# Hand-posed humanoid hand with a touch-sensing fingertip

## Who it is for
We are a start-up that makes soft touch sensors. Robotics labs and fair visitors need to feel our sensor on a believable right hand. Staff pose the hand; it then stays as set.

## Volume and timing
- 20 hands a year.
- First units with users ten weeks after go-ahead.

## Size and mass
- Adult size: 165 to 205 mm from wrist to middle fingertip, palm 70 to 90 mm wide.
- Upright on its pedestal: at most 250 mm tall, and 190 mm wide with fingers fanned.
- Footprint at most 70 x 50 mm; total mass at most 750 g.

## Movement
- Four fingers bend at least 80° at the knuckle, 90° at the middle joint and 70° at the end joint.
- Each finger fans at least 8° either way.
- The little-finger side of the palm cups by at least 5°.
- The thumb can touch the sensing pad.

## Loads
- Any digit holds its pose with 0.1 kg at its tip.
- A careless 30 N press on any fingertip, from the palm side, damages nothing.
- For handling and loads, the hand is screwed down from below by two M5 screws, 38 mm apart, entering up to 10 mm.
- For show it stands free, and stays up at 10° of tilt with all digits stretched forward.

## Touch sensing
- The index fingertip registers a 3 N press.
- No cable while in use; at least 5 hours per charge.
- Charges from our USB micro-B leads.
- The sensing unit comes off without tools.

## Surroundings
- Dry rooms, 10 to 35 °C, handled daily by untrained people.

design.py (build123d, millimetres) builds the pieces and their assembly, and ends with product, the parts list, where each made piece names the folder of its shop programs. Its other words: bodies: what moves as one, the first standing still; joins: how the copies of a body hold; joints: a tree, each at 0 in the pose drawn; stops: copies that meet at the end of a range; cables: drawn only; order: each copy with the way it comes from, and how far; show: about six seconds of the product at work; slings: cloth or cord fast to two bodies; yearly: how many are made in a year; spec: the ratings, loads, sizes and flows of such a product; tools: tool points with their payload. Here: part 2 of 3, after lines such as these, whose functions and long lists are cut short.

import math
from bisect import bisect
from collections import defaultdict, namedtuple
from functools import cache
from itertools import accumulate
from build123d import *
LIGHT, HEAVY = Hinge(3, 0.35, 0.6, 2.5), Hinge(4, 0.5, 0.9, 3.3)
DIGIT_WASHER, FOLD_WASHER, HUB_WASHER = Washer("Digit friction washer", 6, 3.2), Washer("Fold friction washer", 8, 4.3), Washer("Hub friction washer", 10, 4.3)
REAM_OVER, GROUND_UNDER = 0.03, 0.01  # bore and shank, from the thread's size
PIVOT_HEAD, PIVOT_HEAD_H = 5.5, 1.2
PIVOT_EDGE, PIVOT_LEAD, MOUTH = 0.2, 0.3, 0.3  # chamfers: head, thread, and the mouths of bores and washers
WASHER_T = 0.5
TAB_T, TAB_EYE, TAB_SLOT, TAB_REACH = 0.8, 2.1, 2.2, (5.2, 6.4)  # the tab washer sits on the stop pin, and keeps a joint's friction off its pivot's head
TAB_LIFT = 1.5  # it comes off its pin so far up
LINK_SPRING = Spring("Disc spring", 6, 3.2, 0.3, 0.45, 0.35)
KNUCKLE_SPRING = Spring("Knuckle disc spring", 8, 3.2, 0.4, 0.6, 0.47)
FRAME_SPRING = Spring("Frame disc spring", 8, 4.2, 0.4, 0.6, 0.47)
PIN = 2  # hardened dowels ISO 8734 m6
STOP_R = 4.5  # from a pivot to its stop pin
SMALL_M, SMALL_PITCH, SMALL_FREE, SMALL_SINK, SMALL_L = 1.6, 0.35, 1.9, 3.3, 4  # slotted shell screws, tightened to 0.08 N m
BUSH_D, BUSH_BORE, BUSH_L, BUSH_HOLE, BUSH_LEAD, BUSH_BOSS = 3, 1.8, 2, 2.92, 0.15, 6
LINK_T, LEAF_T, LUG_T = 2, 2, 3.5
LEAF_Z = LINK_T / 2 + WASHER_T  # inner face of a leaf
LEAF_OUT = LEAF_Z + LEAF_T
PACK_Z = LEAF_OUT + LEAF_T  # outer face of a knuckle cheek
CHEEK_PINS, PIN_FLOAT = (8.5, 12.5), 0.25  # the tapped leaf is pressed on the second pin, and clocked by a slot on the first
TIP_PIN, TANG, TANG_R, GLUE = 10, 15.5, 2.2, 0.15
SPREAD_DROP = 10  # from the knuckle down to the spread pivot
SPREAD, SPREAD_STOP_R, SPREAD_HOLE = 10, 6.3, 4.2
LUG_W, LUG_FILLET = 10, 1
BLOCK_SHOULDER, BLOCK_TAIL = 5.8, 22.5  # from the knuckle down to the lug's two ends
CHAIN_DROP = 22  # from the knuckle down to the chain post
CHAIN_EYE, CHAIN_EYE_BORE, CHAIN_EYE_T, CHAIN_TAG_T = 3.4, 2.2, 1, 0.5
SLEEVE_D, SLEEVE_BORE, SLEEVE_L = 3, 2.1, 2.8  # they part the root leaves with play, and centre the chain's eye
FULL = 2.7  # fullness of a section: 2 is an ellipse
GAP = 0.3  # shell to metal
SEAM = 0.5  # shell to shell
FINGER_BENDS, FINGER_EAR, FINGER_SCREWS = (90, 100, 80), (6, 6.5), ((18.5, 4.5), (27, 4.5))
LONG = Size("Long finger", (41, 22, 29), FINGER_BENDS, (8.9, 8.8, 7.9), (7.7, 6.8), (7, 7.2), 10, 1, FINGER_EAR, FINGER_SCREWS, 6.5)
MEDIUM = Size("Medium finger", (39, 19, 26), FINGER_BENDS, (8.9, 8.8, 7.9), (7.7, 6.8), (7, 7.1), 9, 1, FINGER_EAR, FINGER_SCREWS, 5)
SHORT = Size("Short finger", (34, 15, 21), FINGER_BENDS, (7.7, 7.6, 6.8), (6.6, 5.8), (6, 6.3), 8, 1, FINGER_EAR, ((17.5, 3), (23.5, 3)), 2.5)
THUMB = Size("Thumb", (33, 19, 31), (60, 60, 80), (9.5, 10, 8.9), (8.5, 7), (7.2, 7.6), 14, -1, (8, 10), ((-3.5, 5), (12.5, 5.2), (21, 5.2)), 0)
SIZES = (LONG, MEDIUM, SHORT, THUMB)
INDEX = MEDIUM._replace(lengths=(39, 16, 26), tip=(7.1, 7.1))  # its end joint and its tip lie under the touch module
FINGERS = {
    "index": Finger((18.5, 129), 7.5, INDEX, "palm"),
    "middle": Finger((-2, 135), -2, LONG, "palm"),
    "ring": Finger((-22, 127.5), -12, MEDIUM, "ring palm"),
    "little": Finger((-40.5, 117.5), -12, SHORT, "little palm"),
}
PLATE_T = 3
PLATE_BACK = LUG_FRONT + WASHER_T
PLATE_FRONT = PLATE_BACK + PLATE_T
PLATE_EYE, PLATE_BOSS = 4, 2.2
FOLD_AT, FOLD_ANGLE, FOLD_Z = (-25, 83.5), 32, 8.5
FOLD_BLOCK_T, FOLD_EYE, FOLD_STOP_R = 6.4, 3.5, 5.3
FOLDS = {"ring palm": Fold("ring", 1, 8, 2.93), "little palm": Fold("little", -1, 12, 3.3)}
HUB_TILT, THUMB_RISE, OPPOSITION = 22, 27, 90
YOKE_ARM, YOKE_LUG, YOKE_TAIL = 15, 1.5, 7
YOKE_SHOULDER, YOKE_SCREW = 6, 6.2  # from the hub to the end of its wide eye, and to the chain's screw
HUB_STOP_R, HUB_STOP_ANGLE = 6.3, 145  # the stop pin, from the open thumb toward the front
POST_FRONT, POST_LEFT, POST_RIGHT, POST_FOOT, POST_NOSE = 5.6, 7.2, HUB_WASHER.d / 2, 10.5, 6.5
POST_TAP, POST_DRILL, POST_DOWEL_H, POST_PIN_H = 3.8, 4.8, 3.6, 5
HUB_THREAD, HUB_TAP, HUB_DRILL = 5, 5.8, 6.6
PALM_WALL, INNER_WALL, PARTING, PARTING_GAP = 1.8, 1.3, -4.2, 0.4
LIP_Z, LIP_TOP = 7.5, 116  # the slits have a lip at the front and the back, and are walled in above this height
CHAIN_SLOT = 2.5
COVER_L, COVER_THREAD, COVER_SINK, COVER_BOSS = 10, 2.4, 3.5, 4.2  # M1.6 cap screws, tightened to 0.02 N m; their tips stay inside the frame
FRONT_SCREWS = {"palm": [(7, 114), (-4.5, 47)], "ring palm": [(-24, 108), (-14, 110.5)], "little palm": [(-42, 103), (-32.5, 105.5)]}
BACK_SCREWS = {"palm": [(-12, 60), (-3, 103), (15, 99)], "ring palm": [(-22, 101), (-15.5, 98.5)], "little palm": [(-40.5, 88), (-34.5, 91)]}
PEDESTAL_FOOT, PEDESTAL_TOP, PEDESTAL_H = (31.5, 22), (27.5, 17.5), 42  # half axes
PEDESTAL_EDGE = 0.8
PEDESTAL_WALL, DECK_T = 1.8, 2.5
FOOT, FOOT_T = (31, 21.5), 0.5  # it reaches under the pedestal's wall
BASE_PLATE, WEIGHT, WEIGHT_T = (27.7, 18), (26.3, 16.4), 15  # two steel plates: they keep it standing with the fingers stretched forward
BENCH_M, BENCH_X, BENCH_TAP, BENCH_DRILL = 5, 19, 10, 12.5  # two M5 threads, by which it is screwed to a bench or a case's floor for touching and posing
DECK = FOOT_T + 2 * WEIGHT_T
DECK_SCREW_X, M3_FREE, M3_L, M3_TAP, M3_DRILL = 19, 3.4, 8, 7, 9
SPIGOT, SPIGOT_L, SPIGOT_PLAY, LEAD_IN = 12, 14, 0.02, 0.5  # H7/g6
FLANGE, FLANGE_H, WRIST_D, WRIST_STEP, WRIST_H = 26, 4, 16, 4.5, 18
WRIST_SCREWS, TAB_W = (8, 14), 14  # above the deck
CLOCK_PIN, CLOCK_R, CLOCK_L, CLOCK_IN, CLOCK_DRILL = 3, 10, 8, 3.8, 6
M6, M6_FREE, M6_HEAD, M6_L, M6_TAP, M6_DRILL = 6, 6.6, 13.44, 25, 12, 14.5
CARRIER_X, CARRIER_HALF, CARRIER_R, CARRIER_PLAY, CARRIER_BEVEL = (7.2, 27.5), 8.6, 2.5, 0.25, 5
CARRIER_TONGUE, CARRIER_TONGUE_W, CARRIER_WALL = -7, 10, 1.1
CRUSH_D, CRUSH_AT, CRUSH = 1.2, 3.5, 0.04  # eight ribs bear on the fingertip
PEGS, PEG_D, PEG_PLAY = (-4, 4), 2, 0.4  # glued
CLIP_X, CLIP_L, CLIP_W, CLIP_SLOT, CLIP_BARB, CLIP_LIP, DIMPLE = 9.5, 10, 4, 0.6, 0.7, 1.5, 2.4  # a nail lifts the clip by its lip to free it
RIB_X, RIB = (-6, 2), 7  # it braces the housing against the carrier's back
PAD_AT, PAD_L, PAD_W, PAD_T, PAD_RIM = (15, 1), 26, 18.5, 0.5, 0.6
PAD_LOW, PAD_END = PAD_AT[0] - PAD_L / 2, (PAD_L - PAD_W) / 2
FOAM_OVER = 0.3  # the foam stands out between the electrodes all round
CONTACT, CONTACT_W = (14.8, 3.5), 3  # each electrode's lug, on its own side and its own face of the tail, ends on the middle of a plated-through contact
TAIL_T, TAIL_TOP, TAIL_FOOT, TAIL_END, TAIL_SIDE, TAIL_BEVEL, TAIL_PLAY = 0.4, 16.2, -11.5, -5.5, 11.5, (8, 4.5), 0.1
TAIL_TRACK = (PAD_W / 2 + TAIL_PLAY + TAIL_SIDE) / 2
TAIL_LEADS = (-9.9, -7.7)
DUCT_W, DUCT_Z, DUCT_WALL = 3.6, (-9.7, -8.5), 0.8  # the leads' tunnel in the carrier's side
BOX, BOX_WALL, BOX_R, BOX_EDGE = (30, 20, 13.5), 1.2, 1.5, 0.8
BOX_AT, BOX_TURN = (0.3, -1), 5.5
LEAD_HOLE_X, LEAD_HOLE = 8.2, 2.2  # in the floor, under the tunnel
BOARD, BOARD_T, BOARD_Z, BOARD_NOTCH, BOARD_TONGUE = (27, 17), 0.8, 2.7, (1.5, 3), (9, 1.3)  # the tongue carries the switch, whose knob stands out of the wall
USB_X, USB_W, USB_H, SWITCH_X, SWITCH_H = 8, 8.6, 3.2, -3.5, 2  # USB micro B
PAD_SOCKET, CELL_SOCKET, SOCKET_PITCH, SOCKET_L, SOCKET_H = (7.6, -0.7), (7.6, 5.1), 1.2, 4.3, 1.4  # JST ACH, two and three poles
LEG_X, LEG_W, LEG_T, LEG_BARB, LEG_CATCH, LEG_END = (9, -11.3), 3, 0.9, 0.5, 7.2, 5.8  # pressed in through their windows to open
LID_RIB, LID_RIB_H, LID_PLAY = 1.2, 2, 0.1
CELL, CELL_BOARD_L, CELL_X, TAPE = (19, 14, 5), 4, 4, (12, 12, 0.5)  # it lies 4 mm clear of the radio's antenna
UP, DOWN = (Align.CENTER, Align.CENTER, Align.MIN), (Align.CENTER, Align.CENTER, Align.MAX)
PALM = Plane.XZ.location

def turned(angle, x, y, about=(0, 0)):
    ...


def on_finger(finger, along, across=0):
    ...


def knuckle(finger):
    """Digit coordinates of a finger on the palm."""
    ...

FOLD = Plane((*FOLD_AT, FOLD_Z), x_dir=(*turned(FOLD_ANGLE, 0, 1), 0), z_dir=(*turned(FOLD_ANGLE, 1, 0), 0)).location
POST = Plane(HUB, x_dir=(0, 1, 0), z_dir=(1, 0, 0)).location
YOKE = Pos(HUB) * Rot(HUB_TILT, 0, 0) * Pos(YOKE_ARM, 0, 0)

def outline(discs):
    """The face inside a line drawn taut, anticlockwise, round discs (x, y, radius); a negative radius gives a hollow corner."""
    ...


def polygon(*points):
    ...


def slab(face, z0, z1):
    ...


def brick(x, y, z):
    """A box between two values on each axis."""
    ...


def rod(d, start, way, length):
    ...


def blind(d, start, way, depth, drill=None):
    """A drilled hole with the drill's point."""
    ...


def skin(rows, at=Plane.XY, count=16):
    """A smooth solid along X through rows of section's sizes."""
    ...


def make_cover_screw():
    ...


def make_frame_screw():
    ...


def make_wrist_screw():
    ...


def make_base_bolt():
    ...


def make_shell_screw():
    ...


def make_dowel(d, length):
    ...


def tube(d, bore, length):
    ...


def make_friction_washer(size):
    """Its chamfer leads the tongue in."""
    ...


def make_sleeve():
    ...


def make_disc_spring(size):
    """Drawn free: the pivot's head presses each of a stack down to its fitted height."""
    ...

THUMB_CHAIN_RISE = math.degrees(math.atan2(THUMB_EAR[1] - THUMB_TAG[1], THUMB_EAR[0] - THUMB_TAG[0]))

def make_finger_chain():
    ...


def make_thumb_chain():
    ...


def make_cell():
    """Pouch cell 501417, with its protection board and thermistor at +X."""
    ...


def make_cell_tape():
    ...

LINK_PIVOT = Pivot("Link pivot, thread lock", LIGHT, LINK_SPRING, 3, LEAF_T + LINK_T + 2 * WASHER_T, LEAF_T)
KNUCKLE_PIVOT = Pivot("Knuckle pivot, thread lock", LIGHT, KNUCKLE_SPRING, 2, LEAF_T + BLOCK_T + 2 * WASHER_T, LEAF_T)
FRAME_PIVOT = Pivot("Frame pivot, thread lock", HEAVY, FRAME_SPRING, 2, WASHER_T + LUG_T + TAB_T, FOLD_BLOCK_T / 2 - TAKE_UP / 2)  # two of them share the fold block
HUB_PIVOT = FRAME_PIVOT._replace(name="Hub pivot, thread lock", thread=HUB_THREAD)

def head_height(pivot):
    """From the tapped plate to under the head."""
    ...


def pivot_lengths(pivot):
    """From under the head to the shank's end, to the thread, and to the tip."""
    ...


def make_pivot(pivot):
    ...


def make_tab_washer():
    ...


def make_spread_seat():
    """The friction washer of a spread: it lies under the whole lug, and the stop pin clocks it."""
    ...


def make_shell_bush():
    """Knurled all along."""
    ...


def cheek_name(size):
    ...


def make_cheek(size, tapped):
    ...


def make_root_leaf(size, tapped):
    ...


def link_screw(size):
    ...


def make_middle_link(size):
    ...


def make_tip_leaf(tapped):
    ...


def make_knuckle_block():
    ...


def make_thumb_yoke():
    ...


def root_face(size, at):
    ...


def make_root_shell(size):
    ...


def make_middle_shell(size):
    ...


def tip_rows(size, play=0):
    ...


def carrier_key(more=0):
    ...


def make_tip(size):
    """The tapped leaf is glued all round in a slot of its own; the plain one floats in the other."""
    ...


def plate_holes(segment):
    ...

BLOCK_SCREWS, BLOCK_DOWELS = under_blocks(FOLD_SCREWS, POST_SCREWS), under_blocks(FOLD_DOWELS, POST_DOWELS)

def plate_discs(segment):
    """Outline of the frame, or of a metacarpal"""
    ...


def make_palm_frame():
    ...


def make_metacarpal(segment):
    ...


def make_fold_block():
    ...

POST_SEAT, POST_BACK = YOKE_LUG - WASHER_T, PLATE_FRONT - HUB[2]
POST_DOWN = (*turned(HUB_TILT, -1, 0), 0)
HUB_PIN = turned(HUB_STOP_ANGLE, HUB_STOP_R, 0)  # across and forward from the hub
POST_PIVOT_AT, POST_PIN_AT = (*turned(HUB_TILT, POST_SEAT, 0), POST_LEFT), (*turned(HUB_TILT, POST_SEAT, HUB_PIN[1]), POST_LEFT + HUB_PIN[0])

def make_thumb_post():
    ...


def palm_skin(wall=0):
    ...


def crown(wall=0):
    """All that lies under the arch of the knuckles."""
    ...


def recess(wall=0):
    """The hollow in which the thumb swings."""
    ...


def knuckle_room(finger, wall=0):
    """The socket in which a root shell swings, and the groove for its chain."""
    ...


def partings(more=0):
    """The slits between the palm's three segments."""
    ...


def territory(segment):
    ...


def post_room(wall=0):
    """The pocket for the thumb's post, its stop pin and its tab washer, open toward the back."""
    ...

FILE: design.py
def hub_room(wall=0):
    """The pocket in which the yoke's tail turns."""
    return YOKE * rod(2 * (HUB_STOP_R + PIN / 2 + SEAM + wall), (-YOKE_ARM, POST_SEAT - 0.5 - wall, 0), (0, 1, 0), 8 + 2 * wall)


def tail_room(finger):
    """The room in which a knuckle block's lug swings."""
    corners = [turned(side * way * SPREAD, SPREAD_DROP - drop, side * LUG_W / 2) for drop, way, side in ((BLOCK_SHOULDER, 1, -1), (BLOCK_SHOULDER, 1, 1), (BLOCK_TAIL, -1, 1), (BLOCK_TAIL, -1, -1))]
    face = Pos(on_finger(finger, -SPREAD_DROP)) * Rot(0, 0, 90 - finger.lean) * outline([(*at, SEAM) for at in corners])
    return slab(face, PARTING - PARTING_GAP / 2, PLATE_BACK)


COVER_SEATS = (PLATE_FRONT + COVER_L - COVER_THREAD, PLATE_BACK - COVER_L + COVER_THREAD)


@cache
def palm_hull():
    """The whole palm, hollow, before it is parted."""
    with BuildPart() as room:
        add(palm_skin(PALM_WALL))
        add(crown(PALM_WALL), mode=Mode.INTERSECT)
        add(recess(INNER_WALL), mode=Mode.SUBTRACT)
        add(split(post_room(INNER_WALL) + hub_room(INNER_WALL), Plane.XY.offset(PLATE_FRONT + GAP), mode=Mode.PRIVATE), mode=Mode.SUBTRACT)
        for finger in FINGERS.values():
            add(knuckle_room(finger, INNER_WALL), mode=Mode.SUBTRACT)
        for side in (1, -1):
            add(slab(partings(INNER_WALL), side * LIP_Z, side * 20), mode=Mode.SUBTRACT)
        add(slab(partings(INNER_WALL), -20, 20) & brick((-60, 0), (LIP_TOP, 150), (-10, 10)), mode=Mode.SUBTRACT)
        for screws, side, face, seat in ((FRONT_SCREWS, 1, PLATE_FRONT, COVER_SEATS[0]), (BACK_SCREWS, -1, PLATE_BACK, COVER_SEATS[1])):
            for at in sum(screws.values(), []):
                add(rod(COVER_BOSS, (*at, face), (0, 0, side), 20), mode=Mode.SUBTRACT)
                add(rod(COVER_SINK + 2.2, (*at, seat - side * 1.5), (0, 0, side), 20), mode=Mode.SUBTRACT)
        for finger in FINGERS.values():  # a boss keeps each chain's tag on its post
            add(rod(COVER_BOSS, (*on_finger(finger, -CHAIN_DROP), FINGER_EAR[1] + 1.1), (0, 0, 1), 20), mode=Mode.SUBTRACT)
    with BuildPart() as hull:
        add(palm_skin())
        add(crown(), mode=Mode.INTERSECT)
        add(recess(), mode=Mode.SUBTRACT)
        for finger in FINGERS.values():
            add(knuckle_room(finger), mode=Mode.SUBTRACT)
        add(room.part, mode=Mode.SUBTRACT)
        for finger in FINGERS.values():
            add(knuckle(finger) * brick((-SPREAD_DROP - SPREAD_STOP_R - TAB_EYE - SEAM, 0), (PLATE_BACK - head_height(FRAME_PIVOT) - PIVOT_HEAD_H - SEAM, PLATE_FRONT + GAP), (-PLATE_EYE - SEAM, PLATE_EYE + SEAM)), mode=Mode.SUBTRACT)
            add(tail_room(finger), mode=Mode.SUBTRACT)
            add(knuckle(finger) * brick((-SPREAD_DROP - finger.size.groove - 1.5, 0), (0, 12.5), (-CHAIN_SLOT / 2, CHAIN_SLOT / 2)), mode=Mode.SUBTRACT)
            add(rod(PIN + GAP, (*on_finger(finger, -CHAIN_DROP), 0), (0, 0, 1), PLATE_BACK + 10 + GAP), mode=Mode.SUBTRACT)
        add(FOLD * brick((-FOLD_EYE - 1.5, FOLD_EYE + 2.5), (-FOLD_Z, FRAME_SPRING.d / 2 + GAP), (-10.6, 10.6)), mode=Mode.SUBTRACT)
        add(post_room() + hub_room(), mode=Mode.SUBTRACT)
        for screws, side, seat in ((FRONT_SCREWS, 1, COVER_SEATS[0]), (BACK_SCREWS, -1, COVER_SEATS[1])):
            for at in sum(screws.values(), []):
                add(rod(SMALL_FREE, (*at, PLATE_BACK + 1), (0, 0, side), 20) + rod(COVER_SINK, (*at, seat), (0, 0, side), 20), mode=Mode.SUBTRACT)
    return hull.part


def make_palm_shell(segment, front):
    """The bosses of the back shell reach forward past the parting, to the frame."""
    with BuildPart() as shell:
        add(palm_hull())
        add(slab(territory(segment), *((PARTING, 20) if front else (-20, PARTING - PARTING_GAP))), mode=Mode.INTERSECT)
        if front:
            add(slab(outline([(x, y, r + 0.4) for x, y, r in plate_discs(segment)]), PARTING - 1, PLATE_FRONT), mode=Mode.SUBTRACT)
        for at in BACK_SCREWS[segment]:
            if front:
                add(rod(COVER_SINK + 3, (*at, PARTING - 1), (0, 0, 1), PLATE_BACK - PARTING + 1), mode=Mode.SUBTRACT)
            else:
                add(Pos(*at, PARTING - 1) * tube(COVER_BOSS, SMALL_FREE, PLATE_BACK - PARTING + 1))
    return shell.part


# ---------------------------------------------------------------- pedestal

def pedestal_loft(z0, z1, wall):
    with BuildPart() as body:
        for z in (z0, z1):
            with BuildSketch(Plane.XY.offset(z)):
                Ellipse(*(foot + (top - foot) * z / PEDESTAL_H - wall for foot, top in zip(PEDESTAL_FOOT, PEDESTAL_TOP)))
        loft()
    return body.part


def make_pedestal():
    with BuildPart() as pedestal:
        add(pedestal_loft(FOOT_T, PEDESTAL_H, 0))
        fillet(pedestal.faces().sort_by(Axis.Z)[-1].edges(), PEDESTAL_EDGE)
        add(pedestal_loft(0, DECK, PEDESTAL_WALL), mode=Mode.SUBTRACT)
        add(pedestal_loft(DECK + DECK_T, PEDESTAL_H + 1, PEDESTAL_WALL), mode=Mode.SUBTRACT)
        with Locations((0, 0, DECK + DECK_T)):
            Hole(FLANGE / 2 + 0.5)
            with GridLocations(2 * DECK_SCREW_X, 0, 2, 1):
                Hole(M3_FREE / 2)
    return pedestal.part


def make_base_plate():
    with BuildPart() as plate:
        with BuildSketch():
            Ellipse(*BASE_PLATE)
        extrude(amount=WEIGHT_T)
        with Locations(Rot(180, 0, 0)):
            CounterSinkHole(M6_FREE / 2, M6_HEAD / 2, counter_sink_angle=90)
        for side in (1, -1):
            add(blind(BENCH_M, (side * BENCH_X, 0, 0), (0, 0, 1), BENCH_DRILL, 4.2), mode=Mode.SUBTRACT)
    return plate.part


def make_base_weight():
    with BuildPart() as weight:
        with BuildSketch():
            Ellipse(*WEIGHT)
        extrude(amount=WEIGHT_T)
        with Locations((0, 0, WEIGHT_T)):
            CounterSinkHole(SPIGOT / 2, SPIGOT / 2 + LEAD_IN, counter_sink_angle=90)
        add(blind(CLOCK_PIN + REAM_OVER, (0, CLOCK_R, WEIGHT_T), (0, 0, -1), CLOCK_DRILL), mode=Mode.SUBTRACT)
        for side in (1, -1):
            add(blind(3, (side * DECK_SCREW_X, 0, WEIGHT_T), (0, 0, -1), M3_DRILL, 2.5), mode=Mode.SUBTRACT)
    return weight.part


def make_foot():
    with BuildPart() as foot:
        with BuildSketch():
            Ellipse(*FOOT)
            Circle(M6_HEAD / 2 + 0.5, mode=Mode.SUBTRACT)
            with GridLocations(2 * BENCH_X, 0, 2, 1):
                Circle(BENCH_M / 2 + 0.5, mode=Mode.SUBTRACT)
        extrude(amount=FOOT_T)
    return foot.part


def make_wrist_post():
    with BuildPart() as post:
        Cylinder((SPIGOT - SPIGOT_PLAY) / 2, SPIGOT_L, align=DOWN)
        Cylinder(FLANGE / 2, FLANGE_H, align=UP)
        Cylinder(WRIST_D / 2, WRIST_H, align=UP)
        chamfer(post.edges().group_by(Axis.Z)[0] + post.edges().group_by(Axis.Z)[-1], LEAD_IN)
        add(brick((-20, 20), (-20, -PLATE_BACK), (WRIST_STEP, 30)), mode=Mode.SUBTRACT)
        add(blind(M6, (0, 0, -SPIGOT_L), (0, 0, 1), M6_DRILL, M6 - 1), mode=Mode.SUBTRACT)
        add(rod(CLOCK_PIN - 0.02, (0, CLOCK_R, 0), (0, 0, 1), FLANGE_H), mode=Mode.SUBTRACT)
        for high in WRIST_SCREWS:
            add(rod(3, (0, -PLATE_BACK, high), (0, 1, 0), WRIST_D), mode=Mode.SUBTRACT)
    return post.part


# ---------------------------------------------------------------- touch module

HOUSING = Pos(BOX_AT[0], -CARRIER_HALF, BOX_AT[1]) * Rot(0, BOX_TURN, 0) * Plane((0, 0, 0), x_dir=(0, 0, -1), z_dir=(0, -1, 0)).location
PAD = Plane((PAD_AT[0], CARRIER_HALF, PAD_AT[1]), x_dir=(1, 0, 0), z_dir=(0, 1, 0)).location
LID_Z = BOX[2] - BOX_WALL
ROOM = (BOX[0] / 2 - BOX_WALL, BOX[1] / 2 - BOX_WALL)  # half sizes inside the housing


def pad_face(more=0):
    return outline([(PAD_END, 0, PAD_W / 2 + more), (-PAD_END, 0, PAD_W / 2 + more)])


def electrode_face(more=0):
    near, far = (CONTACT[1] + side * (CONTACT_W / 2 + more) for side in (-1, 1))
    lug = polygon((PAD_END, near), (CONTACT[0] + more, near), (CONTACT[0] + more, far), (PAD_END, far))
    return (pad_face(more - FOAM_OVER) + lug).face()


@cache
def make_pad_electrode():
    with BuildPart() as electrode:
        extrude(electrode_face(), PAD_T, dir=(0, 0, 1))
    return electrode.part


def make_pad_foam():
    with BuildPart() as foam:
        extrude(pad_face(), PAD_T, dir=(0, 0, 1))
    return foam.part


def tail_face(r=0.5):
    inner = PAD_W / 2 + TAIL_PLAY
    return outline([(TAIL_TOP - r, TAIL_END + r, r), (TAIL_TOP - r, TAIL_SIDE - TAIL_BEVEL[1], r), (TAIL_TOP - TAIL_BEVEL[0], TAIL_SIDE - r, r), (TAIL_FOOT + r, TAIL_SIDE - r, r),
                    (TAIL_FOOT + r, inner + r, r), (PAD_END, 0, -inner), (PAD_END + inner + r, TAIL_END + r, r)])


def make_pad_tail():
    with BuildPart() as tail:
        extrude(tail_face(), TAIL_T, dir=(0, 0, 1))
    return tail.part


def crush_ribs():
    """Their places across the fingertip."""
    half = INDEX.tip[1]
    high = (half ** FULL - CRUSH_AT ** FULL) ** (1 / FULL)
    centre = Vector(CRUSH_AT, high) + Vector(CRUSH_AT ** (FULL - 1), high ** (FULL - 1)).normalized() * (CRUSH_D / 2 - CRUSH)
    return [turned(quarter, side * centre.X, centre.Y) for quarter in range(0, 360, 90) for side in (1, -1)]


DUCT = ((PAD_AT[0] + sum(TAIL_LEADS) / 2, CARRIER_HALF + PAD_T), ((HOUSING * Pos(LEAD_HOLE_X, 0, 0)).position.X, -CARRIER_HALF))  # from the tail to the housing


def make_pad_carrier():
    """A thimble, with a plate that backs the whole pad."""
    low, high = CARRIER_X
    face = INDEX.tip[1] + CARRIER_PLAY
    with BuildPart() as carrier:
        with BuildSketch(Plane.YZ.offset(low)):
            RectangleRounded(2 * CARRIER_HALF, 2 * CARRIER_HALF, CARRIER_R)
        extrude(amount=high - low)
        for way in ((0, -1, 0), (0, 0, -1)):
            split(bisect_by=Plane(Vector(high - CARRIER_BEVEL, 0, 0) + Vector(way) * CARRIER_HALF, z_dir=Vector(way) + (1, 0, 0)), keep=Keep.BOTTOM)
        with BuildSketch(Plane(PAD)):
            add(pad_face(PAD_RIM))
            add(tail_face())
            add(polygon((TAIL_FOOT + 1, 0), (TAIL_FOOT + 1, TAIL_TRACK), (PAD_END, TAIL_TRACK), (TAIL_TOP, 0), (TAIL_TOP, PAD_AT[1] - CARRIER_HALF), (0, PAD_AT[1] - CARRIER_HALF)))
            add(polygon((-PAD_L / 2, -20), (-PAD_L / 2, 20), (-20, 20), (-20, -20)), mode=Mode.SUBTRACT)
        extrude(amount=face - CARRIER_HALF)
        with BuildSketch(Plane(PAD)):  # a land under the tail
            add(tail_face())
            add(electrode_face(GAP), mode=Mode.SUBTRACT)
        extrude(amount=PAD_T)
        add(brick((CARRIER_TONGUE, low), (-CARRIER_HALF, CARRIER_WALL - CARRIER_HALF), (-CARRIER_TONGUE_W / 2, CARRIER_TONGUE_W / 2)))
        with BuildSketch(Plane(HOUSING * Plane.YZ.offset(RIB_X[0]).location)):
            add(polygon((BOX[1] / 2, -1), (BOX[1] / 2 + RIB + 1, -1), (BOX[1] / 2 + 1, RIB), (BOX[1] / 2, RIB)))
        extrude(amount=RIB_X[1] - RIB_X[0])
        (front, _), (back, _), rail = *DUCT, DUCT_W / 2 + DUCT_WALL
        add(slab(polygon((front - rail, CARRIER_HALF), (back - rail, -CARRIER_HALF), (front + rail, -CARRIER_HALF), (front + rail, CARRIER_HALF)), DUCT_Z[0] - DUCT_WALL, DUCT_Z[1] + DUCT_WALL))
        add(slab(polygon(*((x + side * DUCT_W / 2, y) for side in (1, -1) for x, y in DUCT[::side])), *DUCT_Z), mode=Mode.SUBTRACT)
        with BuildPart(mode=Mode.SUBTRACT):
            add(skin(tip_rows(INDEX, CARRIER_PLAY), count=24))
            add(carrier_key(), mode=Mode.SUBTRACT)
            for at in crush_ribs():
                add(rod(CRUSH_D, (0, *at), (1, 0, 0), high), mode=Mode.SUBTRACT)
        for x in PEGS:
            add(rod(PEG_D, (x, -CARRIER_HALF, 0), (0, -1, 0), BOX_WALL))
        for side in (1, -1):  # the clip, on the side toward the thumb
            add(brick((0, low + CLIP_L + 2), (side * CLIP_W / 2, side * (CLIP_W / 2 + CLIP_SLOT)), (0, 20)), mode=Mode.SUBTRACT)
        lip = CARRIER_HALF + CLIP_LIP
        with BuildSketch(Plane.XZ.offset(-CLIP_W / 2)):
            add(polygon((CLIP_X - 1.4, face + 0.3), (CLIP_X + 0.4, INDEX.tip[0] - CLIP_BARB), (CLIP_X + DIMPLE / 2, INDEX.tip[0] - CLIP_BARB), (CLIP_X + DIMPLE / 2, face + 0.3)))
            add(polygon((low, face + 0.3), (low + CLIP_LIP, CARRIER_HALF), (low, lip), (low - CLIP_LIP, lip), (low - CLIP_LIP, lip - 1), (low, lip - 1.5)))
        extrude(amount=CLIP_W)
    return carrier.part


PORTS = (SWITCH_X, BOARD_TONGUE[0] + 2 * GAP, SWITCH_H), (USB_X, USB_W, USB_H)  # middle, width and height above the board; plug and switch are reached through them from below
PORT_GATE = (SWITCH_X - PORTS[0][1] / 2, USB_X + USB_W / 2)  # the gap in the housing's lower wall, which the lid's apron closes round them


def make_module_housing():
    wide, high = ROOM
    with BuildPart() as housing:
        with BuildSketch():
            RectangleRounded(*BOX[:2], BOX_R)
        extrude(amount=LID_Z)
        chamfer(housing.edges().group_by(Axis.Z)[0], BOX_EDGE)
        with BuildPart(mode=Mode.SUBTRACT):  # the room, with a ledge for the board in each corner
            add(brick((-wide, wide), (-high, high), (BOX_WALL, LID_Z)))
            with GridLocations(2 * wide, 2 * high, 2, 2):
                Box(4, 3, BOARD_Z, align=UP, mode=Mode.SUBTRACT)
        add(brick(PORT_GATE, (-high, -BOX[1]), (BOARD_Z + BOARD_T - GAP, LID_Z)), mode=Mode.SUBTRACT)
        add(brick((PORT_GATE[0], PORT_GATE[0] + PORTS[0][1]), (-high, -BOX[1]), (BOARD_Z, LID_Z)), mode=Mode.SUBTRACT)
        for x, side in zip(LEG_X, (1, -1)):
            add(brick((x - LEG_W / 2 - GAP, x + LEG_W / 2 + GAP), (0, side * BOX[1]), (LEG_END - GAP, LEG_CATCH + GAP)), mode=Mode.SUBTRACT)
        for x in PEGS:
            add(HOUSING.inverse() * rod(PEG_D + PEG_PLAY, (x, 0, 0), (0, -1, 0), CARRIER_HALF + BOX_WALL + 0.1), mode=Mode.SUBTRACT)
        add(rod(LEAD_HOLE, (LEAD_HOLE_X, 0, 0), (0, 0, 1), BOX_WALL), mode=Mode.SUBTRACT)
    return housing.part


def make_module_lid():
    """Ribs place it in the housing, a skirt and the apron's jamb keep the board on its ledges, and two legs snap in."""
    (wide, high), board = (half - LID_PLAY for half in ROOM), BOARD_Z + BOARD_T
    with BuildPart() as lid:
        with BuildSketch(Plane.XY.offset(LID_Z)):
            RectangleRounded(*BOX[:2], BOX_R)
        extrude(amount=BOX_WALL)
        chamfer(lid.edges().group_by(Axis.Z)[-1], 0.4)
        ribs = [((-wide, CELL_SOCKET[0] - SOCKET_L / 2 - 1), 1, board + LID_PLAY), *(((PORT_GATE[1], wide), side, LID_Z - LID_RIB_H) for side in (1, -1))]
        for along, side, low in ribs:
            with BuildPart():
                add(brick(along, (side * (high - LID_RIB), side * high), (low, LID_Z)))
                chamfer(edges().group_by(Axis.Z)[0], MOUTH)
        add(brick((PORT_GATE[0] + GAP, PORT_GATE[1] - GAP), (-ROOM[1], -BOX[1] / 2), (board, LID_Z)))
        add(brick((SWITCH_X + PORTS[0][1] / 2, USB_X - USB_W / 2), (LID_RIB - high, -ROOM[1]), (board + LID_PLAY, LID_Z)))
        for x, width, above in PORTS:
            add(brick((x - width / 2, x + width / 2), (-ROOM[1], -BOX[1]), (board, board + above)), mode=Mode.SUBTRACT)
        barb = ROOM[1] + LEG_BARB
        leg = [(high - LEG_T, LID_Z), (high - LEG_T, LEG_END), (high, LEG_END), (barb, LEG_CATCH - 0.2), (barb, LEG_CATCH), (high, LEG_CATCH), (high, LID_Z)]
        for x, side in zip(LEG_X, (1, -1)):
            with BuildSketch(Plane.YZ.offset(x - LEG_W / 2)):
                add(polygon(*((side * y, z) for y, z in leg)))
            extrude(amount=LEG_W)
    return lid.part


def make_sensor_board():
    with BuildPart() as board:
        Box(*BOARD, BOARD_T, align=UP)
        with Locations((SWITCH_X, -BOARD[1] / 2, 0)):
            Box(BOARD_TONGUE[0], 2 * BOARD_TONGUE[1], BOARD_T, align=UP)
        with Locations((BOARD[0] / 2, 0, 0)):
            Box(2 * BOARD_NOTCH[0], BOARD_NOTCH[1], BOARD_T, align=UP, mode=Mode.SUBTRACT)  # the pad's leads pass here
    return board.part


# ---------------------------------------------------------------- where each copy lies, and how it gets there

PLACES, BODIES = defaultdict(list), defaultdict(list)
JOINS, JOINTS, STOPS, SLINGS = [], [], [], []
X, Y, Z = Vector(1, 0, 0), Vector(0, 1, 0), Vector(0, 0, 1)
KINDS = {True: "tapped", False: "plain"}


def put(piece, body, place):
    """Places a copy on a body, and gives its name."""
    PLACES[piece].append(place)
    BODIES[body].append(f"{piece}-{len(PLACES[piece])}")
    return BODIES[body][-1]


def spot(place, *at):
    return list((place * Pos(*at)).position)


def heading(place, way):
    return list((place * Pos(way)).position - place.position)


def step(copies, place, way, travel=20):
    return {"put": [copies] if isinstance(copies, str) else copies, "from": heading(place, way), "travel": travel}


def group(name, first, *steps):
    return {"group": name, "steps": [{"put": [first]}, *steps]}


def built(name, place, way, travel, first, *steps):
    """Builds a group aside, and puts it in."""
    return [group(name, first, *steps), step(f"@{name}", place, way, travel)]


def dowel(length, body, place, *held_in, by="press"):
    """A pressed dowel is driven home on an anvil, flush with the far face of its plate."""
    pin = put(f"Dowel 2 x {length}", body, place)
    JOINS.extend([pin, other, by] for other in held_in)
    return pin


def bonded_washer(piece, body, seat, plate):
    """It is centred on a mandrel and glued to its plate beforehand. seat has Z toward the tongue. Gives it, and its step."""
    washer = put(piece, body, seat)
    JOINS.append([washer, plate, "glue"])
    return washer, step(washer, seat, Z)


def tighten(name, pivot, body, seat):
    """The pivot goes in with its springs on it. seat lies on the tapped face, with Z toward the head."""
    spring, high = pivot.spring, head_height(pivot)
    screw = put(pivot.name, body, seat * Pos(0, 0, high))
    ways = (Location(), Pos(0, 0, spring.free) * Rot(180, 0, 0))
    springs = [put(spring.name, body, seat * Pos(0, 0, high - (k + 1) * spring.fitted) * ways[k % 2]) for k in range(pivot.springs)]
    return built(f"{name} pivot", seat, Z, 20, screw, *(step(copy, seat, -Z) for copy in springs))


def fork(name, pivot, body, seat, width, plates):
    """A hinge between a tapped and a plain plate. Gives the tapped one's washer, the steps of both washers, and those of the pivot."""
    washer, first = bonded_washer(DIGIT_WASHER.name, body, seat, plates[0])
    _, second = bonded_washer(DIGIT_WASHER.name, body, seat * Pos(0, 0, width) * Rot(180, 0, 0), plates[1])
    return washer, (first, second), tighten(name, pivot, body, seat)


def frame_hinge(name, pivot, washer, body, seat, plate, toward_pin, face):
    """A lug between a plate's washer and a tab washer, which comes from that face of the palm. Gives the first, its step, and the steps that close the hinge."""
    tab = put("Tab washer", body, seat * Pos(0, 0, WASHER_T + LUG_T) * Rot(0, 0, toward_pin))
    return *bonded_washer(washer, body, seat * Rot(0, 0, toward_pin), plate), [{"put": [tab], "path": [heading(seat, TAB_LIFT * Z), heading(PALM, 20 * face * Z)]}, *tighten(name, pivot, body, seat)]


def shell_screws(shell, body, faces):
    """Screws a shell to the steel through its bushes. Each face lies on the steel, with Z outward. Gives the steps."""
    bushes = [put("Shell bush", body, face) for face in faces]
    screws = [put("Shell screw, thread lock", body, face * Pos(0, 0, BUSH_L)) for face in faces]
    JOINS.extend([bush, shell, "press"] for bush in bushes)
    return [step(bushes, faces[0], Z), step(screws, faces[0], Z)]


def joint(name, on, moves, place, limits, washer, tongue, pin, first=None, **more):
    """A hinge about Z of place. The washer's friction on the tongue holds it, and the tongue stops on the pin at both ends, or on another piece at the first."""
    JOINTS.append({"name": name, "type": "hinge", "on": on, "moves": moves, "at": list(place.position), "axis": heading(place, Z), "range": list(limits), "holds_by": [washer, tongue], **more})
    STOPS.extend({"joint": name, "at": limit, "between": [tongue, stop]} for limit, stop in zip(limits, (first or pin, pin)))

def lay_digit(name, size, place, base, block, joints):
    """A finger or the thumb, from its block to its tip. Gives the group, its chain's step, and the tip's place."""
    head, root, middle, tip = size.head, f"{name} root", f"{name} middle", f"{name} tip"
    own, on = "Index finger" if size is INDEX else size.name, size.head * Z
    second = place * Pos(size.lengths[0], 0, 0)
    third = second * Pos(size.lengths[1], 0, 0)
    ear = place * Pos(*size.ear, 0)
    side = lambda at, way, z: at * Rot(0 if way > 0 else 180, 0, 0) * Pos(0, 0, z)
    layer = lambda tapped, inner: place * Pos(0, 0, inner if tapped == (head < 0) else -inner - LEAF_T)

    leaves = [put(f"{size.name} root leaf, {KINDS[tapped]}", root, layer(tapped, LEAF_Z)) for tapped in KINDS]
    cheeks = [put(f"{cheek_name(size)}, {KINDS[tapped]}", root, layer(tapped, LEAF_OUT)) for tapped in KINDS]
    pins = [dowel(10, root, side(place * Pos(x, 0, 0), head, -PACK_Z), cheeks[0], *more) for x, more in zip(CHEEK_PINS, ([], leaves[:1]))]
    knuckle_stop = dowel(10, root, side(place * Pos(STOP_R, 0, 0), head, -PACK_Z), cheeks[0])
    chain_pin = dowel(12, root, side(ear, head, -PACK_Z), cheeks[0])
    root_stop = dowel(6, root, side(second * Pos(-STOP_R, 0, 0), head, -LEAF_OUT), leaves[0])
    sleeves = [put("Sleeve", root, side(place * Pos(x, 0, 0), head, -LEAF_Z)) for x in CHEEK_PINS]
    sleeves += [put("Sleeve", root, side(ear, way, LEAF_OUT - SLEEVE_L)) for way in (-head, head)]
    shell = put(f"{size.name} root shell", root, place)
    fix_shell = shell_screws(shell, root, [side(place * Pos(*at, 0), -head, root_face(size, at)) for at in size.screws])
    washer, on_cheeks, close_knuckle = fork(joints[0], KNUCKLE_PIVOT, root, side(place, head, -LEAF_OUT), 2 * LEAF_OUT, cheeks)
    joint(joints[0], base, root, place, (0, size.bends[0]), washer, block, knuckle_stop)

    link = put(f"{own} mid link", middle, second * Pos(0, 0, -LINK_T / 2))
    cover = put(f"{own} mid shell", middle, second)
    fix_cover = shell_screws(cover, middle, [side(second * Pos(*link_screw(size), 0), head, LINK_T / 2)])
    washer, on_leaves, close_middle = fork(joints[1], LINK_PIVOT, root, side(second, head, -LEAF_Z), 2 * LEAF_Z, leaves)
    joint(joints[1], root, middle, second, (0, size.bends[1]), washer, link, root_stop)

    stubs = [put(f"Tip leaf, {KINDS[tapped]}", tip, side(third, head, -LEAF_OUT if tapped else LEAF_Z)) for tapped in KINDS]
    tip_pins = [dowel(6, tip, side(third * Pos(x, 0, 0), head, -LEAF_OUT), stubs[0]) for x in (STOP_R, TIP_PIN)]
    cap = put(f"{own} tip", tip, third)
    JOINS.append([cap, stubs[0], "glue"])
    washer, on_stubs, close_end = fork(joints[2], LINK_PIVOT, tip, side(third, head, -LEAF_Z), 2 * LEAF_Z, stubs)
    joint(joints[2], middle, tip, third, (0, size.bends[2]), washer, link, tip_pins[0])

    # All pins are pressed before a shell goes on; each plain plate lifts by GAP as its tongue goes in
    steps = [step([*pins, knuckle_stop, chain_pin], place, on), on_cheeks[0],
             *built(f"{name} tapped leaf", place, on, 20, leaves[0], step(root_stop, place, on), on_leaves[0]), step(sleeves[:-1], place, on), step(sleeves[-1], place, on),
             *built(f"{name} plain leaf", place, on, 20, leaves[1], on_leaves[1]), *built(f"{name} plain cheek", place, on, 20, cheeks[1], on_cheeks[1]),
             step(shell, place, X, 60), *fix_shell,
             *built(middle, place, X, 30, cover, step(link, place, Y), *fix_cover), *close_middle,
             *built(tip, place, X, 30, stubs[0], step(tip_pins, place, on), on_stubs[0], *built(f"{name} plain tip leaf", place, on, 20, stubs[1], on_stubs[1]), step(cap, place, X, 30)), *close_end,
             step(block, place, -X), *close_knuckle]

    chain = put("Thumb chain", base, ear * Rot(0, 0, THUMB_CHAIN_RISE - THUMB_RISE)) if size is THUMB else put("Finger chain", FINGERS[name].segment, ear)
    SLINGS.append([chain, base if size is THUMB else FINGERS[name].segment, root])  # taut when the digit is straight, slack as it bends
    return group(name, cheeks[0], *steps), {"put": [chain], "in_place": "opened"}, third  # the chain's split eye is closed round its pin


def lay_finger(name, plate):
    """Gives the steps on its bare plate, those that mount it, and its tip's place."""
    finger, base = FINGERS[name], f"{name} knuckle"
    place = PALM * knuckle(finger)
    block = put("Knuckle block", base, place * Pos(0, 0, -LUG_W / 2))
    digit, hook_chain, third = lay_digit(name, finger.size, place, base, block, (f"{name} knuckle", f"{name} middle joint", f"{name} end joint"))
    behind = lambda drop, y: place * Pos(-drop, y, 0) * Rot(90, 0, 0)
    washer, bond, close = frame_hinge(f"{name} spread", FRAME_PIVOT, "Spread seat", finger.segment, behind(SPREAD_DROP, PLATE_BACK), plate, 180, -1)
    stop = dowel(8, finger.segment, behind(SPREAD_DROP + SPREAD_STOP_R, PLATE_FRONT), plate)
    post = dowel(10, finger.segment, behind(CHAIN_DROP, PLATE_BACK + 10), plate)
    room = {"ring": {"after": {"little spread": -SPREAD}}, "little": {"after": {"ring spread": SPREAD}}}  # these two lie side by side
    joint(f"{name} spread", finger.segment, base, behind(SPREAD_DROP, 0), (-SPREAD, SPREAD), washer, block, stop, **room.get(name, {}))
    return [step(stop, place, -Y), step(post, place, Y), bond], [digit, step(f"@{name}", place, -Y, 30), *close, hook_chain], third


def lay_thumb(post):
    """Gives the steps on its bare post, and those that mount it."""
    place, seat = PALM * YOKE * Rot(0, 0, THUMB_RISE), PALM * YOKE * Pos(-YOKE_ARM, POST_SEAT, 0) * Rot(-90, 0, 0)
    stop = dowel(10, "palm", seat * Pos(HUB_PIN[0], -HUB_PIN[1], -POST_PIN_H), post, by="glue")
    yoke = put("Thumb yoke", "thumb yoke", PALM * YOKE * Pos(0, 0, -LUG_W / 2))
    digit, hook_chain, _ = lay_digit("thumb", THUMB, place, "thumb yoke", yoke, ("thumb swing", "thumb knuckle", "thumb end joint"))
    screw = put("Shell screw, thread lock", "thumb yoke", seat * Pos(YOKE_SCREW, 0, WASHER_T + LUG_T + CHAIN_TAG_T))
    washer, bond, close = frame_hinge("thumb opposition", HUB_PIVOT, HUB_WASHER.name, "palm", seat, post, -HUB_STOP_ANGLE, 1)
    joint("thumb opposition", "palm", "thumb yoke", seat * Rot(180, 0, 0), (0, OPPOSITION), washer, yoke, stop)
    digit["steps"] += [hook_chain, step(screw, seat, Z)]
    off_stop = {"at": list(seat.position), "axis": heading(seat, -Z), "angle": OPPOSITION / 4}  # the eye's tooth passes behind the pin
    return [step(stop, seat, Z), bond], [digit, {**step("@thumb", seat, X, 50), "turn": off_stop}, *close]


def lay_fold(segment, block, stop, frame):
    """Gives the metacarpal, the step on the bare fold block, and those that mount it."""
    fold = FOLDS[segment]
    bone = put(f"{fold.finger.capitalize()} metacarpal", segment, PALM * Pos(0, 0, PLATE_BACK))
    seat = PALM * FOLD * Rot(0 if fold.side > 0 else 180, 0, 0) * Pos(0, 0, FOLD_BLOCK_T / 2)
    washer, bond, close = frame_hinge(f"{fold.finger} fold", FRAME_PIVOT, FOLD_WASHER.name, "palm", seat, block, -90 * fold.side, 1)
    joint(f"{fold.finger} fold", "palm", segment, PALM * FOLD, (0, fold.bend), washer, bone, stop, frame)
    return bone, bond, [step(f"@{segment}", seat, Z), *close]


def lay_module(place):
    body, box = "index tip", place * HOUSING
    carrier = put("Pad carrier", body, place)
    inner, outer = (put("Pad electrode", body, place * PAD * at) for at in (Location(), Pos(0, 0, 3 * PAD_T) * Rot(180, 0, 0)))
    foam, tail = (put(piece, body, place * PAD * Pos(0, 0, (3 * PAD_T - t) / 2)) for piece, t in (("Pad foam", PAD_T), ("Pad tail", TAIL_T)))
    housing, lid = put("Module housing", body, box), put("Module lid", body, box)
    board = put("Sensor board", body, box * Pos(0, 0, BOARD_Z))
    tape, cell = put("Cell tape", body, box * Pos(CELL_X - CELL_BOARD_L / 2, 0, LID_Z - TAPE[2])), put("Cell", body, box * Pos(CELL_X, 0, LID_Z - TAPE[2] - CELL[2]))
    JOINS.extend([*pair, "glue"] for pair in ((inner, carrier), (foam, inner), (outer, foam), (tail, carrier), (housing, carrier), (tape, lid), (cell, tape)))
    JOINS.extend([tail, electrode, "glue"] for electrode in (inner, outer))  # with silver-filled glue, lug on contact
    JOINS.extend([[lid, housing, "snap"], [carrier, "Index finger tip-1", "snap"]])
    return built("module", place, X, 45, carrier, step(housing, box, Z), step(inner, place, Y), step(tail, place, Y), step(foam, place, Y), step(outer, place, Y), step(board, box, Z),
                 *built("lid", box, Z, 20, lid, step(tape, box, -Z), step(cell, box, -Z)))


def lay_hand():
    """Everything, from the pedestal up. Gives the order of assembly, and the place of the index finger's end joint."""
    floor = Location()
    weight, base, foot = put("Base weight", "palm", Pos(0, 0, FOOT_T + WEIGHT_T)), put("Base plate", "palm", Pos(0, 0, FOOT_T)), put("Foot", "palm", floor)
    pedestal, wrist = put("Pedestal", "palm", floor), put("Wrist post", "palm", Pos(0, 0, DECK))
    deck_screws = [put("Wrist screw", "palm", Pos(side * DECK_SCREW_X, 0, DECK + DECK_T)) for side in (1, -1)]
    clock = put("Dowel 3 x 8", "palm", Pos(0, CLOCK_R, DECK + CLOCK_IN - CLOCK_L))
    bolt = put("Base bolt", "palm", Pos(0, 0, FOOT_T) * Rot(180, 0, 0))
    JOINS.extend([[foot, base, "glue"], [clock, wrist, "press"]])

    frame = put("Palm frame", "palm", PALM * Pos(0, 0, PLATE_BACK))
    wrist_screws = [put("Wrist screw", "palm", PALM * Pos(0, DECK + high, PLATE_FRONT)) for high in WRIST_SCREWS]
    block = put("Fold block", "palm", PALM * FOLD * Pos(0, 0, -FOLD_BLOCK_T / 2))
    post = put("Thumb post", "palm", PALM * POST * Pos(0, 0, -POST_LEFT))
    locators = [dowel(6, "palm", PALM * Pos(*at, PLATE_BACK), frame) for at in BLOCK_DOWELS]
    frame_screws = [put("Frame screw, thread lock", "palm", PALM * Pos(*at, PLATE_BACK) * Rot(180, 0, 0)) for at in BLOCK_SCREWS]
    fold_stop = dowel(16, "palm", PALM * FOLD * Pos(0, -FOLD_STOP_R, -8), block, by="glue")

    plates, on_block, folds = {"palm": frame}, [step(fold_stop, PALM * FOLD, Z)], []
    for segment in FOLDS:
        plates[segment], bond, mounted = lay_fold(segment, block, fold_stop, frame)
        on_block.append(bond)
        folds += mounted
    on_plate, fingers, ends = defaultdict(list), [], {}
    for name, finger in FINGERS.items():
        bare, mounted, ends[name] = lay_finger(name, plates[finger.segment])
        on_plate[finger.segment] += bare
        fingers += mounted
    on_post, thumb = lay_thumb(post)

    bones = [group(segment, plates[segment], *on_plate[segment]) for segment in FOLDS]
    steps = [step(locators, PALM, Z), *on_plate["palm"], *built("folds", PALM, Z, 20, block, *on_block, *bones, *folds),
             *built("thumb post", PALM, Z, 20, post, *on_post), step(frame_screws, PALM, -Z), *fingers,
             *built("wrist", PALM, -Z, 30, wrist, step(clock, floor, -Z)), step(wrist_screws, PALM, Z)]
    for face, side, screws, seat in (("front", 1, FRONT_SCREWS, COVER_SEATS[0]), ("back", -1, BACK_SCREWS, COVER_SEATS[1])):
        for segment, places in screws.items():
            shell = put(f"{segment.capitalize()} {face} shell", segment, PALM)
            fixing = [put("Cover screw, thread lock", segment, PALM * Pos(*at, seat) * Rot(0 if side > 0 else 180, 0, 0)) for at in places]
            steps += [step(shell, PALM, side * Z, 35), step(fixing, PALM, side * Z)]
    return [group("hand", frame, *steps, *thumb), {"put": [weight]}, step(pedestal, floor, Z, 30), step(deck_screws, floor, Z, 30), step("@hand", floor, Z, 40),
            step(base, floor, -Z), step(bolt, floor, -Z, 30), step(foot, floor, -Z, 5), *lay_module(ends["index"])], ends["index"]


ORDER, INDEX_END = lay_hand()

if __name__ == "__main__":
    assembly = Compound(children=[
        *[at * make_pedestal() for at in PLACES["Pedestal"]],  # Pedestal
        *[at * make_base_weight() for at in PLACES["Base weight"]],  # Base weight
        *[at * make_base_plate() for at in PLACES["Base plate"]],  # Base plate
        *[at * make_foot() for at in PLACES["Foot"]],  # Foot
        *[at * make_wrist_post() for at in PLACES["Wrist post"]],  # Wrist post
        *[at * make_palm_frame() for at in PLACES["Palm frame"]],  # Palm frame
        *[at * make_fold_block() for at in PLACES["Fold block"]],  # Fold block
        *[at * make_thumb_post() for at in PLACES["Thumb post"]],  # Thumb post
        *[at * make_metacarpal("ring palm") for at in PLACES["Ring metacarpal"]],  # Ring metacarpal
        *[at * make_metacarpal("little palm") for at in PLACES["Little metacarpal"]],  # Little metacarpal
        *[at * make_palm_shell("palm", True) for at in PLACES["Palm front shell"]],  # Palm front shell
        *[at * make_palm_shell("palm", False) for at in PLACES["Palm back shell"]],  # Palm back shell
        *[at * make_palm_shell("ring palm", True) for at in PLACES["Ring palm front shell"]],  # Ring palm front shell
        *[at * make_palm_shell("ring palm", False) for at in PLACES["Ring palm back shell"]],  # Ring palm back shell
        *[at * make_palm_shell("little palm", True) for at in PLACES["Little palm front shell"]],  # Little palm front shell
        *[at * make_palm_shell("little palm", False) for at in PLACES["Little palm back shell"]],  # Little palm back shell
        *[at * make_knuckle_block() for at in PLACES["Knuckle block"]],  # Knuckle block
        *[at * make_thumb_yoke() for at in PLACES["Thumb yoke"]],  # Thumb yoke
        *[at * make_cheek(LONG, True) for at in PLACES["Knuckle cheek, tapped"]],  # Knuckle cheek, tapped
        *[at * make_cheek(THUMB, True) for at in PLACES["Thumb cheek, tapped"]],  # Thumb cheek, tapped
        *[at * make_tip_leaf(True) for at in PLACES["Tip leaf, tapped"]],  # Tip leaf, tapped
        *[at * make_cheek(LONG, False) for at in PLACES["Knuckle cheek, plain"]],  # Knuckle cheek, plain
        *[at * make_cheek(THUMB, False) for at in PLACES["Thumb cheek, plain"]],  # Thumb cheek, plain
        *[at * make_tip_leaf(False) for at in PLACES["Tip leaf, plain"]],  # Tip leaf, plain
        *[at * make_root_leaf(LONG, True) for at in PLACES["Long finger root leaf, tapped"]],  # Long finger root leaf, tapped
        *[at * make_root_leaf(LONG, False) for at in PLACES["Long finger root leaf, plain"]],  # Long finger root leaf, plain
        *[at * make_middle_link(LONG) for at in PLACES["Long finger mid link"]],  # Long finger mid link
        *[at * make_root_shell(LONG) for at in PLACES["Long finger root shell"]],  # Long finger root shell
        *[at * make_middle_shell(LONG) for at in PLACES["Long finger mid shell"]],  # Long finger mid shell
        *[at * make_tip(LONG) for at in PLACES["Long finger tip"]],  # Long finger tip
        *[at * make_root_leaf(MEDIUM, True) for at in PLACES["Medium finger root leaf, tapped"]],  # Medium finger root leaf, tapped
        *[at * make_root_leaf(MEDIUM, False) for at in PLACES["Medium finger root leaf, plain"]],  # Medium finger root leaf, plain
        *[at * make_middle_link(MEDIUM) for at in PLACES["Medium finger mid link"]],  # Medium finger mid link
        *[at * make_root_shell(MEDIUM) for at in PLACES["Medium finger root shell"]],  # Medium finger root shell
        *[at * make_middle_shell(MEDIUM) for at in PLACES["Medium finger mid shell"]],  # Medium finger mid shell
        *[at * make_tip(MEDIUM) for at in PLACES["Medium finger tip"]],  # Medium finger tip
        *[at * make_root_leaf(SHORT, True) for at in PLACES["Short finger root leaf, tapped"]],  # Short finger root leaf, tapped
        *[at * make_root_leaf(SHORT, False) for at in PLACES["Short finger root leaf, plain"]],  # Short finger root leaf, plain
        *[at * make_middle_link(SHORT) for at in PLACES["Short finger mid link"]],  # Short finger mid link
        *[at * make_root_shell(SHORT) for at in PLACES["Short finger root shell"]],  # Short finger root shell
        *[at * make_middle_shell(SHORT) for at in PLACES["Short finger mid shell"]],  # Short finger mid shell
        *[at * make_tip(SHORT) for at in PLACES["Short finger tip"]],  # Short finger tip
        *[at * make_root_leaf(THUMB, True) for at in PLACES["Thumb root leaf, tapped"]],  # Thumb root leaf, tapped
        *[at * make_root_leaf(THUMB, False) for at in PLACES["Thumb root leaf, plain"]],  # Thumb root leaf, plain
        *[at * make_middle_link(THUMB) for at in PLACES["Thumb mid link"]],  # Thumb mid link
        *[at * make_root_shell(THUMB) for at in PLACES["Thumb root shell"]],  # Thumb root shell
        *[at * make_middle_shell(THUMB) for at in PLACES["Thumb mid shell"]],  # Thumb mid shell
        *[at * make_tip(THUMB) for at in PLACES["Thumb tip"]],  # Thumb tip
        *[at * make_middle_link(INDEX) for at in PLACES["Index finger mid link"]],  # Index finger mid link
        *[at * make_middle_shell(INDEX) for at in PLACES["Index finger mid shell"]],  # Index finger mid shell
        *[at * make_tip(INDEX) for at in PLACES["Index finger tip"]],  # Index finger tip
        *[at * make_pivot(LINK_PIVOT) for at in PLACES["Link pivot, thread lock"]],  # Link pivot, thread lock
        *[at * make_pivot(KNUCKLE_PIVOT) for at in PLACES["Knuckle pivot, thread lock"]],  # Knuckle pivot, thread lock
        *[at * make_pivot(FRAME_PIVOT) for at in PLACES["Frame pivot, thread lock"]],  # Frame pivot, thread lock
        *[at * make_pivot(HUB_PIVOT) for at in PLACES["Hub pivot, thread lock"]],  # Hub pivot, thread lock
        *[at * make_tab_washer() for at in PLACES["Tab washer"]],  # Tab washer
        *[at * make_spread_seat() for at in PLACES["Spread seat"]],  # Spread seat
        *[at * make_shell_bush() for at in PLACES["Shell bush"]],  # Shell bush
        *[at * make_pad_carrier() for at in PLACES["Pad carrier"]],  # Pad carrier
        *[at * make_pad_electrode() for at in PLACES["Pad electrode"]],  # Pad electrode
        *[at * make_pad_foam() for at in PLACES["Pad foam"]],  # Pad foam
        *[at * make_pad_tail() for at in PLACES["Pad tail"]],  # Pad tail
        *[at * make_module_housing() for at in PLACES["Module housing"]],  # Module housing
        *[at * make_module_lid() for at in PLACES["Module lid"]],  # Module lid
        *[at * make_sensor_board() for at in PLACES["Sensor board"]],  # Sensor board
        *[at * make_cell() for at in PLACES["Cell"]],  # Cell
        *[at * make_cell_tape() for at in PLACES["Cell tape"]],  # Cell tape
        *[at * make_friction_washer(DIGIT_WASHER) for at in PLACES["Digit friction washer"]],  # Digit friction washer
        *[at * make_friction_washer(FOLD_WASHER) for at in PLACES["Fold friction washer"]],  # Fold friction washer
        *[at * make_friction_washer(HUB_WASHER) for at in PLACES["Hub friction washer"]],  # Hub friction washer
        *[at * make_disc_spring(LINK_SPRING) for at in PLACES["Disc spring"]],  # Disc spring
        *[at * make_disc_spring(KNUCKLE_SPRING) for at in PLACES["Knuckle disc spring"]],  # Knuckle disc spring
        *[at * make_disc_spring(FRAME_SPRING) for at in PLACES["Frame disc spring"]],  # Frame disc spring
        *[at * make_finger_chain() for at in PLACES["Finger chain"]],  # Finger chain
        *[at * make_thumb_chain() for at in PLACES["Thumb chain"]],  # Thumb chain
        *[at * make_sleeve() for at in PLACES["Sleeve"]],  # Sleeve
        *[at * make_dowel(PIN, 6) for at in PLACES["Dowel 2 x 6"]],  # Dowel 2 x 6
        *[at * make_dowel(PIN, 8) for at in PLACES["Dowel 2 x 8"]],  # Dowel 2 x 8
        *[at * make_dowel(PIN, 10) for at in PLACES["Dowel 2 x 10"]],  # Dowel 2 x 10
        *[at * make_dowel(PIN, 12) for at in PLACES["Dowel 2 x 12"]],  # Dowel 2 x 12
        *[at * make_dowel(PIN, 16) for at in PLACES["Dowel 2 x 16"]],  # Dowel 2 x 16
        *[at * make_dowel(CLOCK_PIN, CLOCK_L) for at in PLACES["Dowel 3 x 8"]],  # Dowel 3 x 8
        *[at * make_shell_screw() for at in PLACES["Shell screw, thread lock"]],  # Shell screw, thread lock
        *[at * make_cover_screw() for at in PLACES["Cover screw, thread lock"]],  # Cover screw, thread lock
        *[at * make_frame_screw() for at in PLACES["Frame screw, thread lock"]],  # Frame screw, thread lock
        *[at * make_wrist_screw() for at in PLACES["Wrist screw"]],  # Wrist screw
        *[at * make_base_bolt() for at in PLACES["Base bolt"]],  # Base bolt
    ])


def made(name, material, finish, *threads, **more):
    entry = {"folder": name.lower().replace(", thread lock", "").replace(",", "").replace(" ", "_"), "material": material, "finish": finish, **more}
    return {name: {**entry, "threads": list(threads)} if threads else entry}


def pivot_thread(hinge, start, way, length, male=False):
    return {"male": male, "d": hinge.m, "pitch": hinge.pitch, "from": list(start), "to": list(Vector(start) + Vector(way) * length)}


def shell(name):
    return made(name, "PA12", "#ece9e2 paint")


def leaves(name, x):
    return {**made(f"{name}, tapped", LEAF_STEEL, POLISHED, pivot_thread(LIGHT, (x, 0, 0), Z, LEAF_T)), **made(f"{name}, plain", LEAF_STEEL, POLISHED)}


def plate(name, segment):
    return made(name, FRAME_ALLOY, BLACK, *(pivot_thread(HEAVY, (x, y, 0), Z, PLATE_T) for x, y, d, *_ in plate_holes(segment) if d == HEAVY.m))


def pivot_screw(pivot):
    _, plain, tip = pivot_lengths(pivot)
    return made(pivot.name, PIVOT_STEEL, POLISHED, pivot_thread(pivot.hinge, (0, 0, -tip), Z, tip - plain, male=True))


def disc_spring(spring, kind, newtons, material, finish, grams):
    return {spring.name: {"bought": f"{kind} {spring.d} x {spring.bore} x {spring.t}, {newtons} N", "material": material, "finish": finish, "grams": grams, "flexible": True}}


def lead(finish, *points):
    """A wire of the module, through places and directions, each in a frame on the fingertip."""
    return {"d": 0.5, "finish": finish, "through": [["index tip", spot(INDEX_END * frame, *at), heading(INDEX_END * frame, Vector(way))] for frame, at, way in points]}


def plug(socket, side):
    return socket[0] + SOCKET_L / 2, socket[1] + side * SOCKET_PITCH / 2, BOARD_Z + BOARD_T + SOCKET_H / 2


def pad_lead(side, finish):
    """From its plug it is fed round the board's notch and through the tunnel, and soldered to the tail before that is glued down."""
    aside, down = side * SOCKET_PITCH / 2, Vector(DUCT[1]) - Vector(DUCT[0])
    middle = Vector(DUCT[0]) + down / 2 + Vector(aside, 0, sum(DUCT_Z) / 2)
    return lead(finish, (PAD, (TAIL_LEADS[side > 0], TAIL_TRACK, PAD_T), -Z), (Location(), middle, down.normalized()), (HOUSING, (LEAD_HOLE_X, aside, 0), Z),
                (HOUSING, (LEAD_HOLE_X + 2.3, aside, (BOX_WALL + BOARD_Z) / 2), X), (HOUSING, (BOARD[0] / 2 - 0.6, aside, BOARD_Z + BOARD_T / 2), Z), (HOUSING, plug(PAD_SOCKET, side), -X))


def cell_lead(side, finish):
    """35 mm long, so that the lid lies beside the housing while the plug is pressed in; the spare length lies in a loop under the cell."""
    under, aside = LID_Z - TAPE[2] - CELL[2], side * SOCKET_PITCH / 2
    loop, end = under - 0.5, CELL_X + (CELL[0] - CELL_BOARD_L) / 2
    points = [(plug(CELL_SOCKET, side), X), ((end + 0.5, CELL_SOCKET[1] + aside, loop - 1), Z), ((end - 2, CELL_SOCKET[1] + aside, loop), -X), ((1, CELL_SOCKET[1] + aside, loop), -X),
              ((-2.3 - aside, 1.7, loop), -Y), ((1, -1.6 - aside, loop), X), ((end - 2, -1.6 - aside, loop), X), ((end, -1.6 - aside, under + 0.5), (1, 0, 1))]
    return lead(finish, *((HOUSING, at, way) for at, way in points))


def merged(entries):
    return {name: entry for some in entries for name, entry in some.items()}


def pose(spread=0, bend=(0, 0, 0), fold=0, thumb=(0, 0, 0, 0), **own):
    """All 22 axes. spread fans the fingers out, fold is a share of each palm fold, and a finger's name gives it bends of its own."""
    values = dict(zip(("thumb opposition", "thumb swing", "thumb knuckle", "thumb end joint"), thumb))
    values.update({f"{hinge.finger} fold": fold * hinge.bend for hinge in FOLDS.values()})
    for name, share in zip(FINGERS, (0.8, -0.2, -0.6, -1)):
        values.update(zip((f"{name} spread", f"{name} knuckle", f"{name} middle joint", f"{name} end joint"), (spread * share, *own.get(name, bend))))
    return values


STAINLESS, POLISHED, ALUMINIUM, BLACK = "stainless steel 304", "stainless steel", "aluminium 6061-T6", "black anodised aluminium"
FRAME_ALLOY, PIVOT_STEEL, BRONZE, BRASS = "aluminium 7075-T6", "stainless steel 420", "phosphor bronze", "brass C360"
LEAF_STEEL = "stainless spring steel 301"
BLOCK_STEEL = "stainless steel 420"
CHAIN = {"material": STAINLESS, "finish": POLISHED, "flexible": True}
DOWEL = {"material": "hardened stainless steel 420", "finish": POLISHED}
LEAF_PAIRS = {"Knuckle cheek": 0, "Thumb cheek": 0, "Tip leaf": 0, **{f"{size.name} root leaf": size.lengths[0] for size in SIZES}}  # and where each has its pivot
PINCH = {"thumb": (56, 33, 21, 27), "index": (66, 38, 19)}  # the thumb touches the pad

product = {
    "name": "Humanoid robot hand with fingertip touch sensor",
    "yearly": 20,
    "pieces": merged([
        shell("Pedestal"),
        made("Base weight", "mild steel S235", "zinc steel"), made("Base plate", "mild steel S235", "zinc steel"),
        made("Foot", "rubber", "black rubber"),
        made("Wrist post", ALUMINIUM, BLACK),
        plate("Palm frame", "palm"), plate("Ring metacarpal", "ring palm"), plate("Little metacarpal", "little palm"),
        made("Fold block", FRAME_ALLOY, "aluminium", pivot_thread(HEAVY, (0, 0, 0), Z, FOLD_BLOCK_T)),
        made("Thumb post", FRAME_ALLOY, BLACK, pivot_thread(HEAVY, POST_PIVOT_AT, POST_DOWN, HUB_TAP)),
        *(shell(f"{segment.capitalize()} {face} shell") for segment in FRONT_SCREWS for face in ("front", "back")),
        made("Knuckle block", BLOCK_STEEL, POLISHED), made("Thumb yoke", BLOCK_STEEL, POLISHED),
        *(leaves(name, x) for name, x in LEAF_PAIRS.items()),
        *(made(f"{size.name} mid link", LEAF_STEEL, POLISHED) for size in SIZES),
        *(shell(f"{size.name} {part}") for size in SIZES for part in ("root shell", "mid shell", "tip")),
        made("Index finger mid link", LEAF_STEEL, POLISHED), shell("Index finger mid shell"), shell("Index finger tip"),
        *(pivot_screw(pivot) for pivot in (LINK_PIVOT, KNUCKLE_PIVOT, FRAME_PIVOT, HUB_PIVOT)),
        made("Tab washer", BRONZE, "bronze"), made("Spread seat", BRONZE, "bronze"), made("Shell bush", BRASS, "brass"),
        shell("Pad carrier"), shell("Module housing"), shell("Module lid"),
        made("Pad electrode", "rubber", "#6b6765 rubber"),
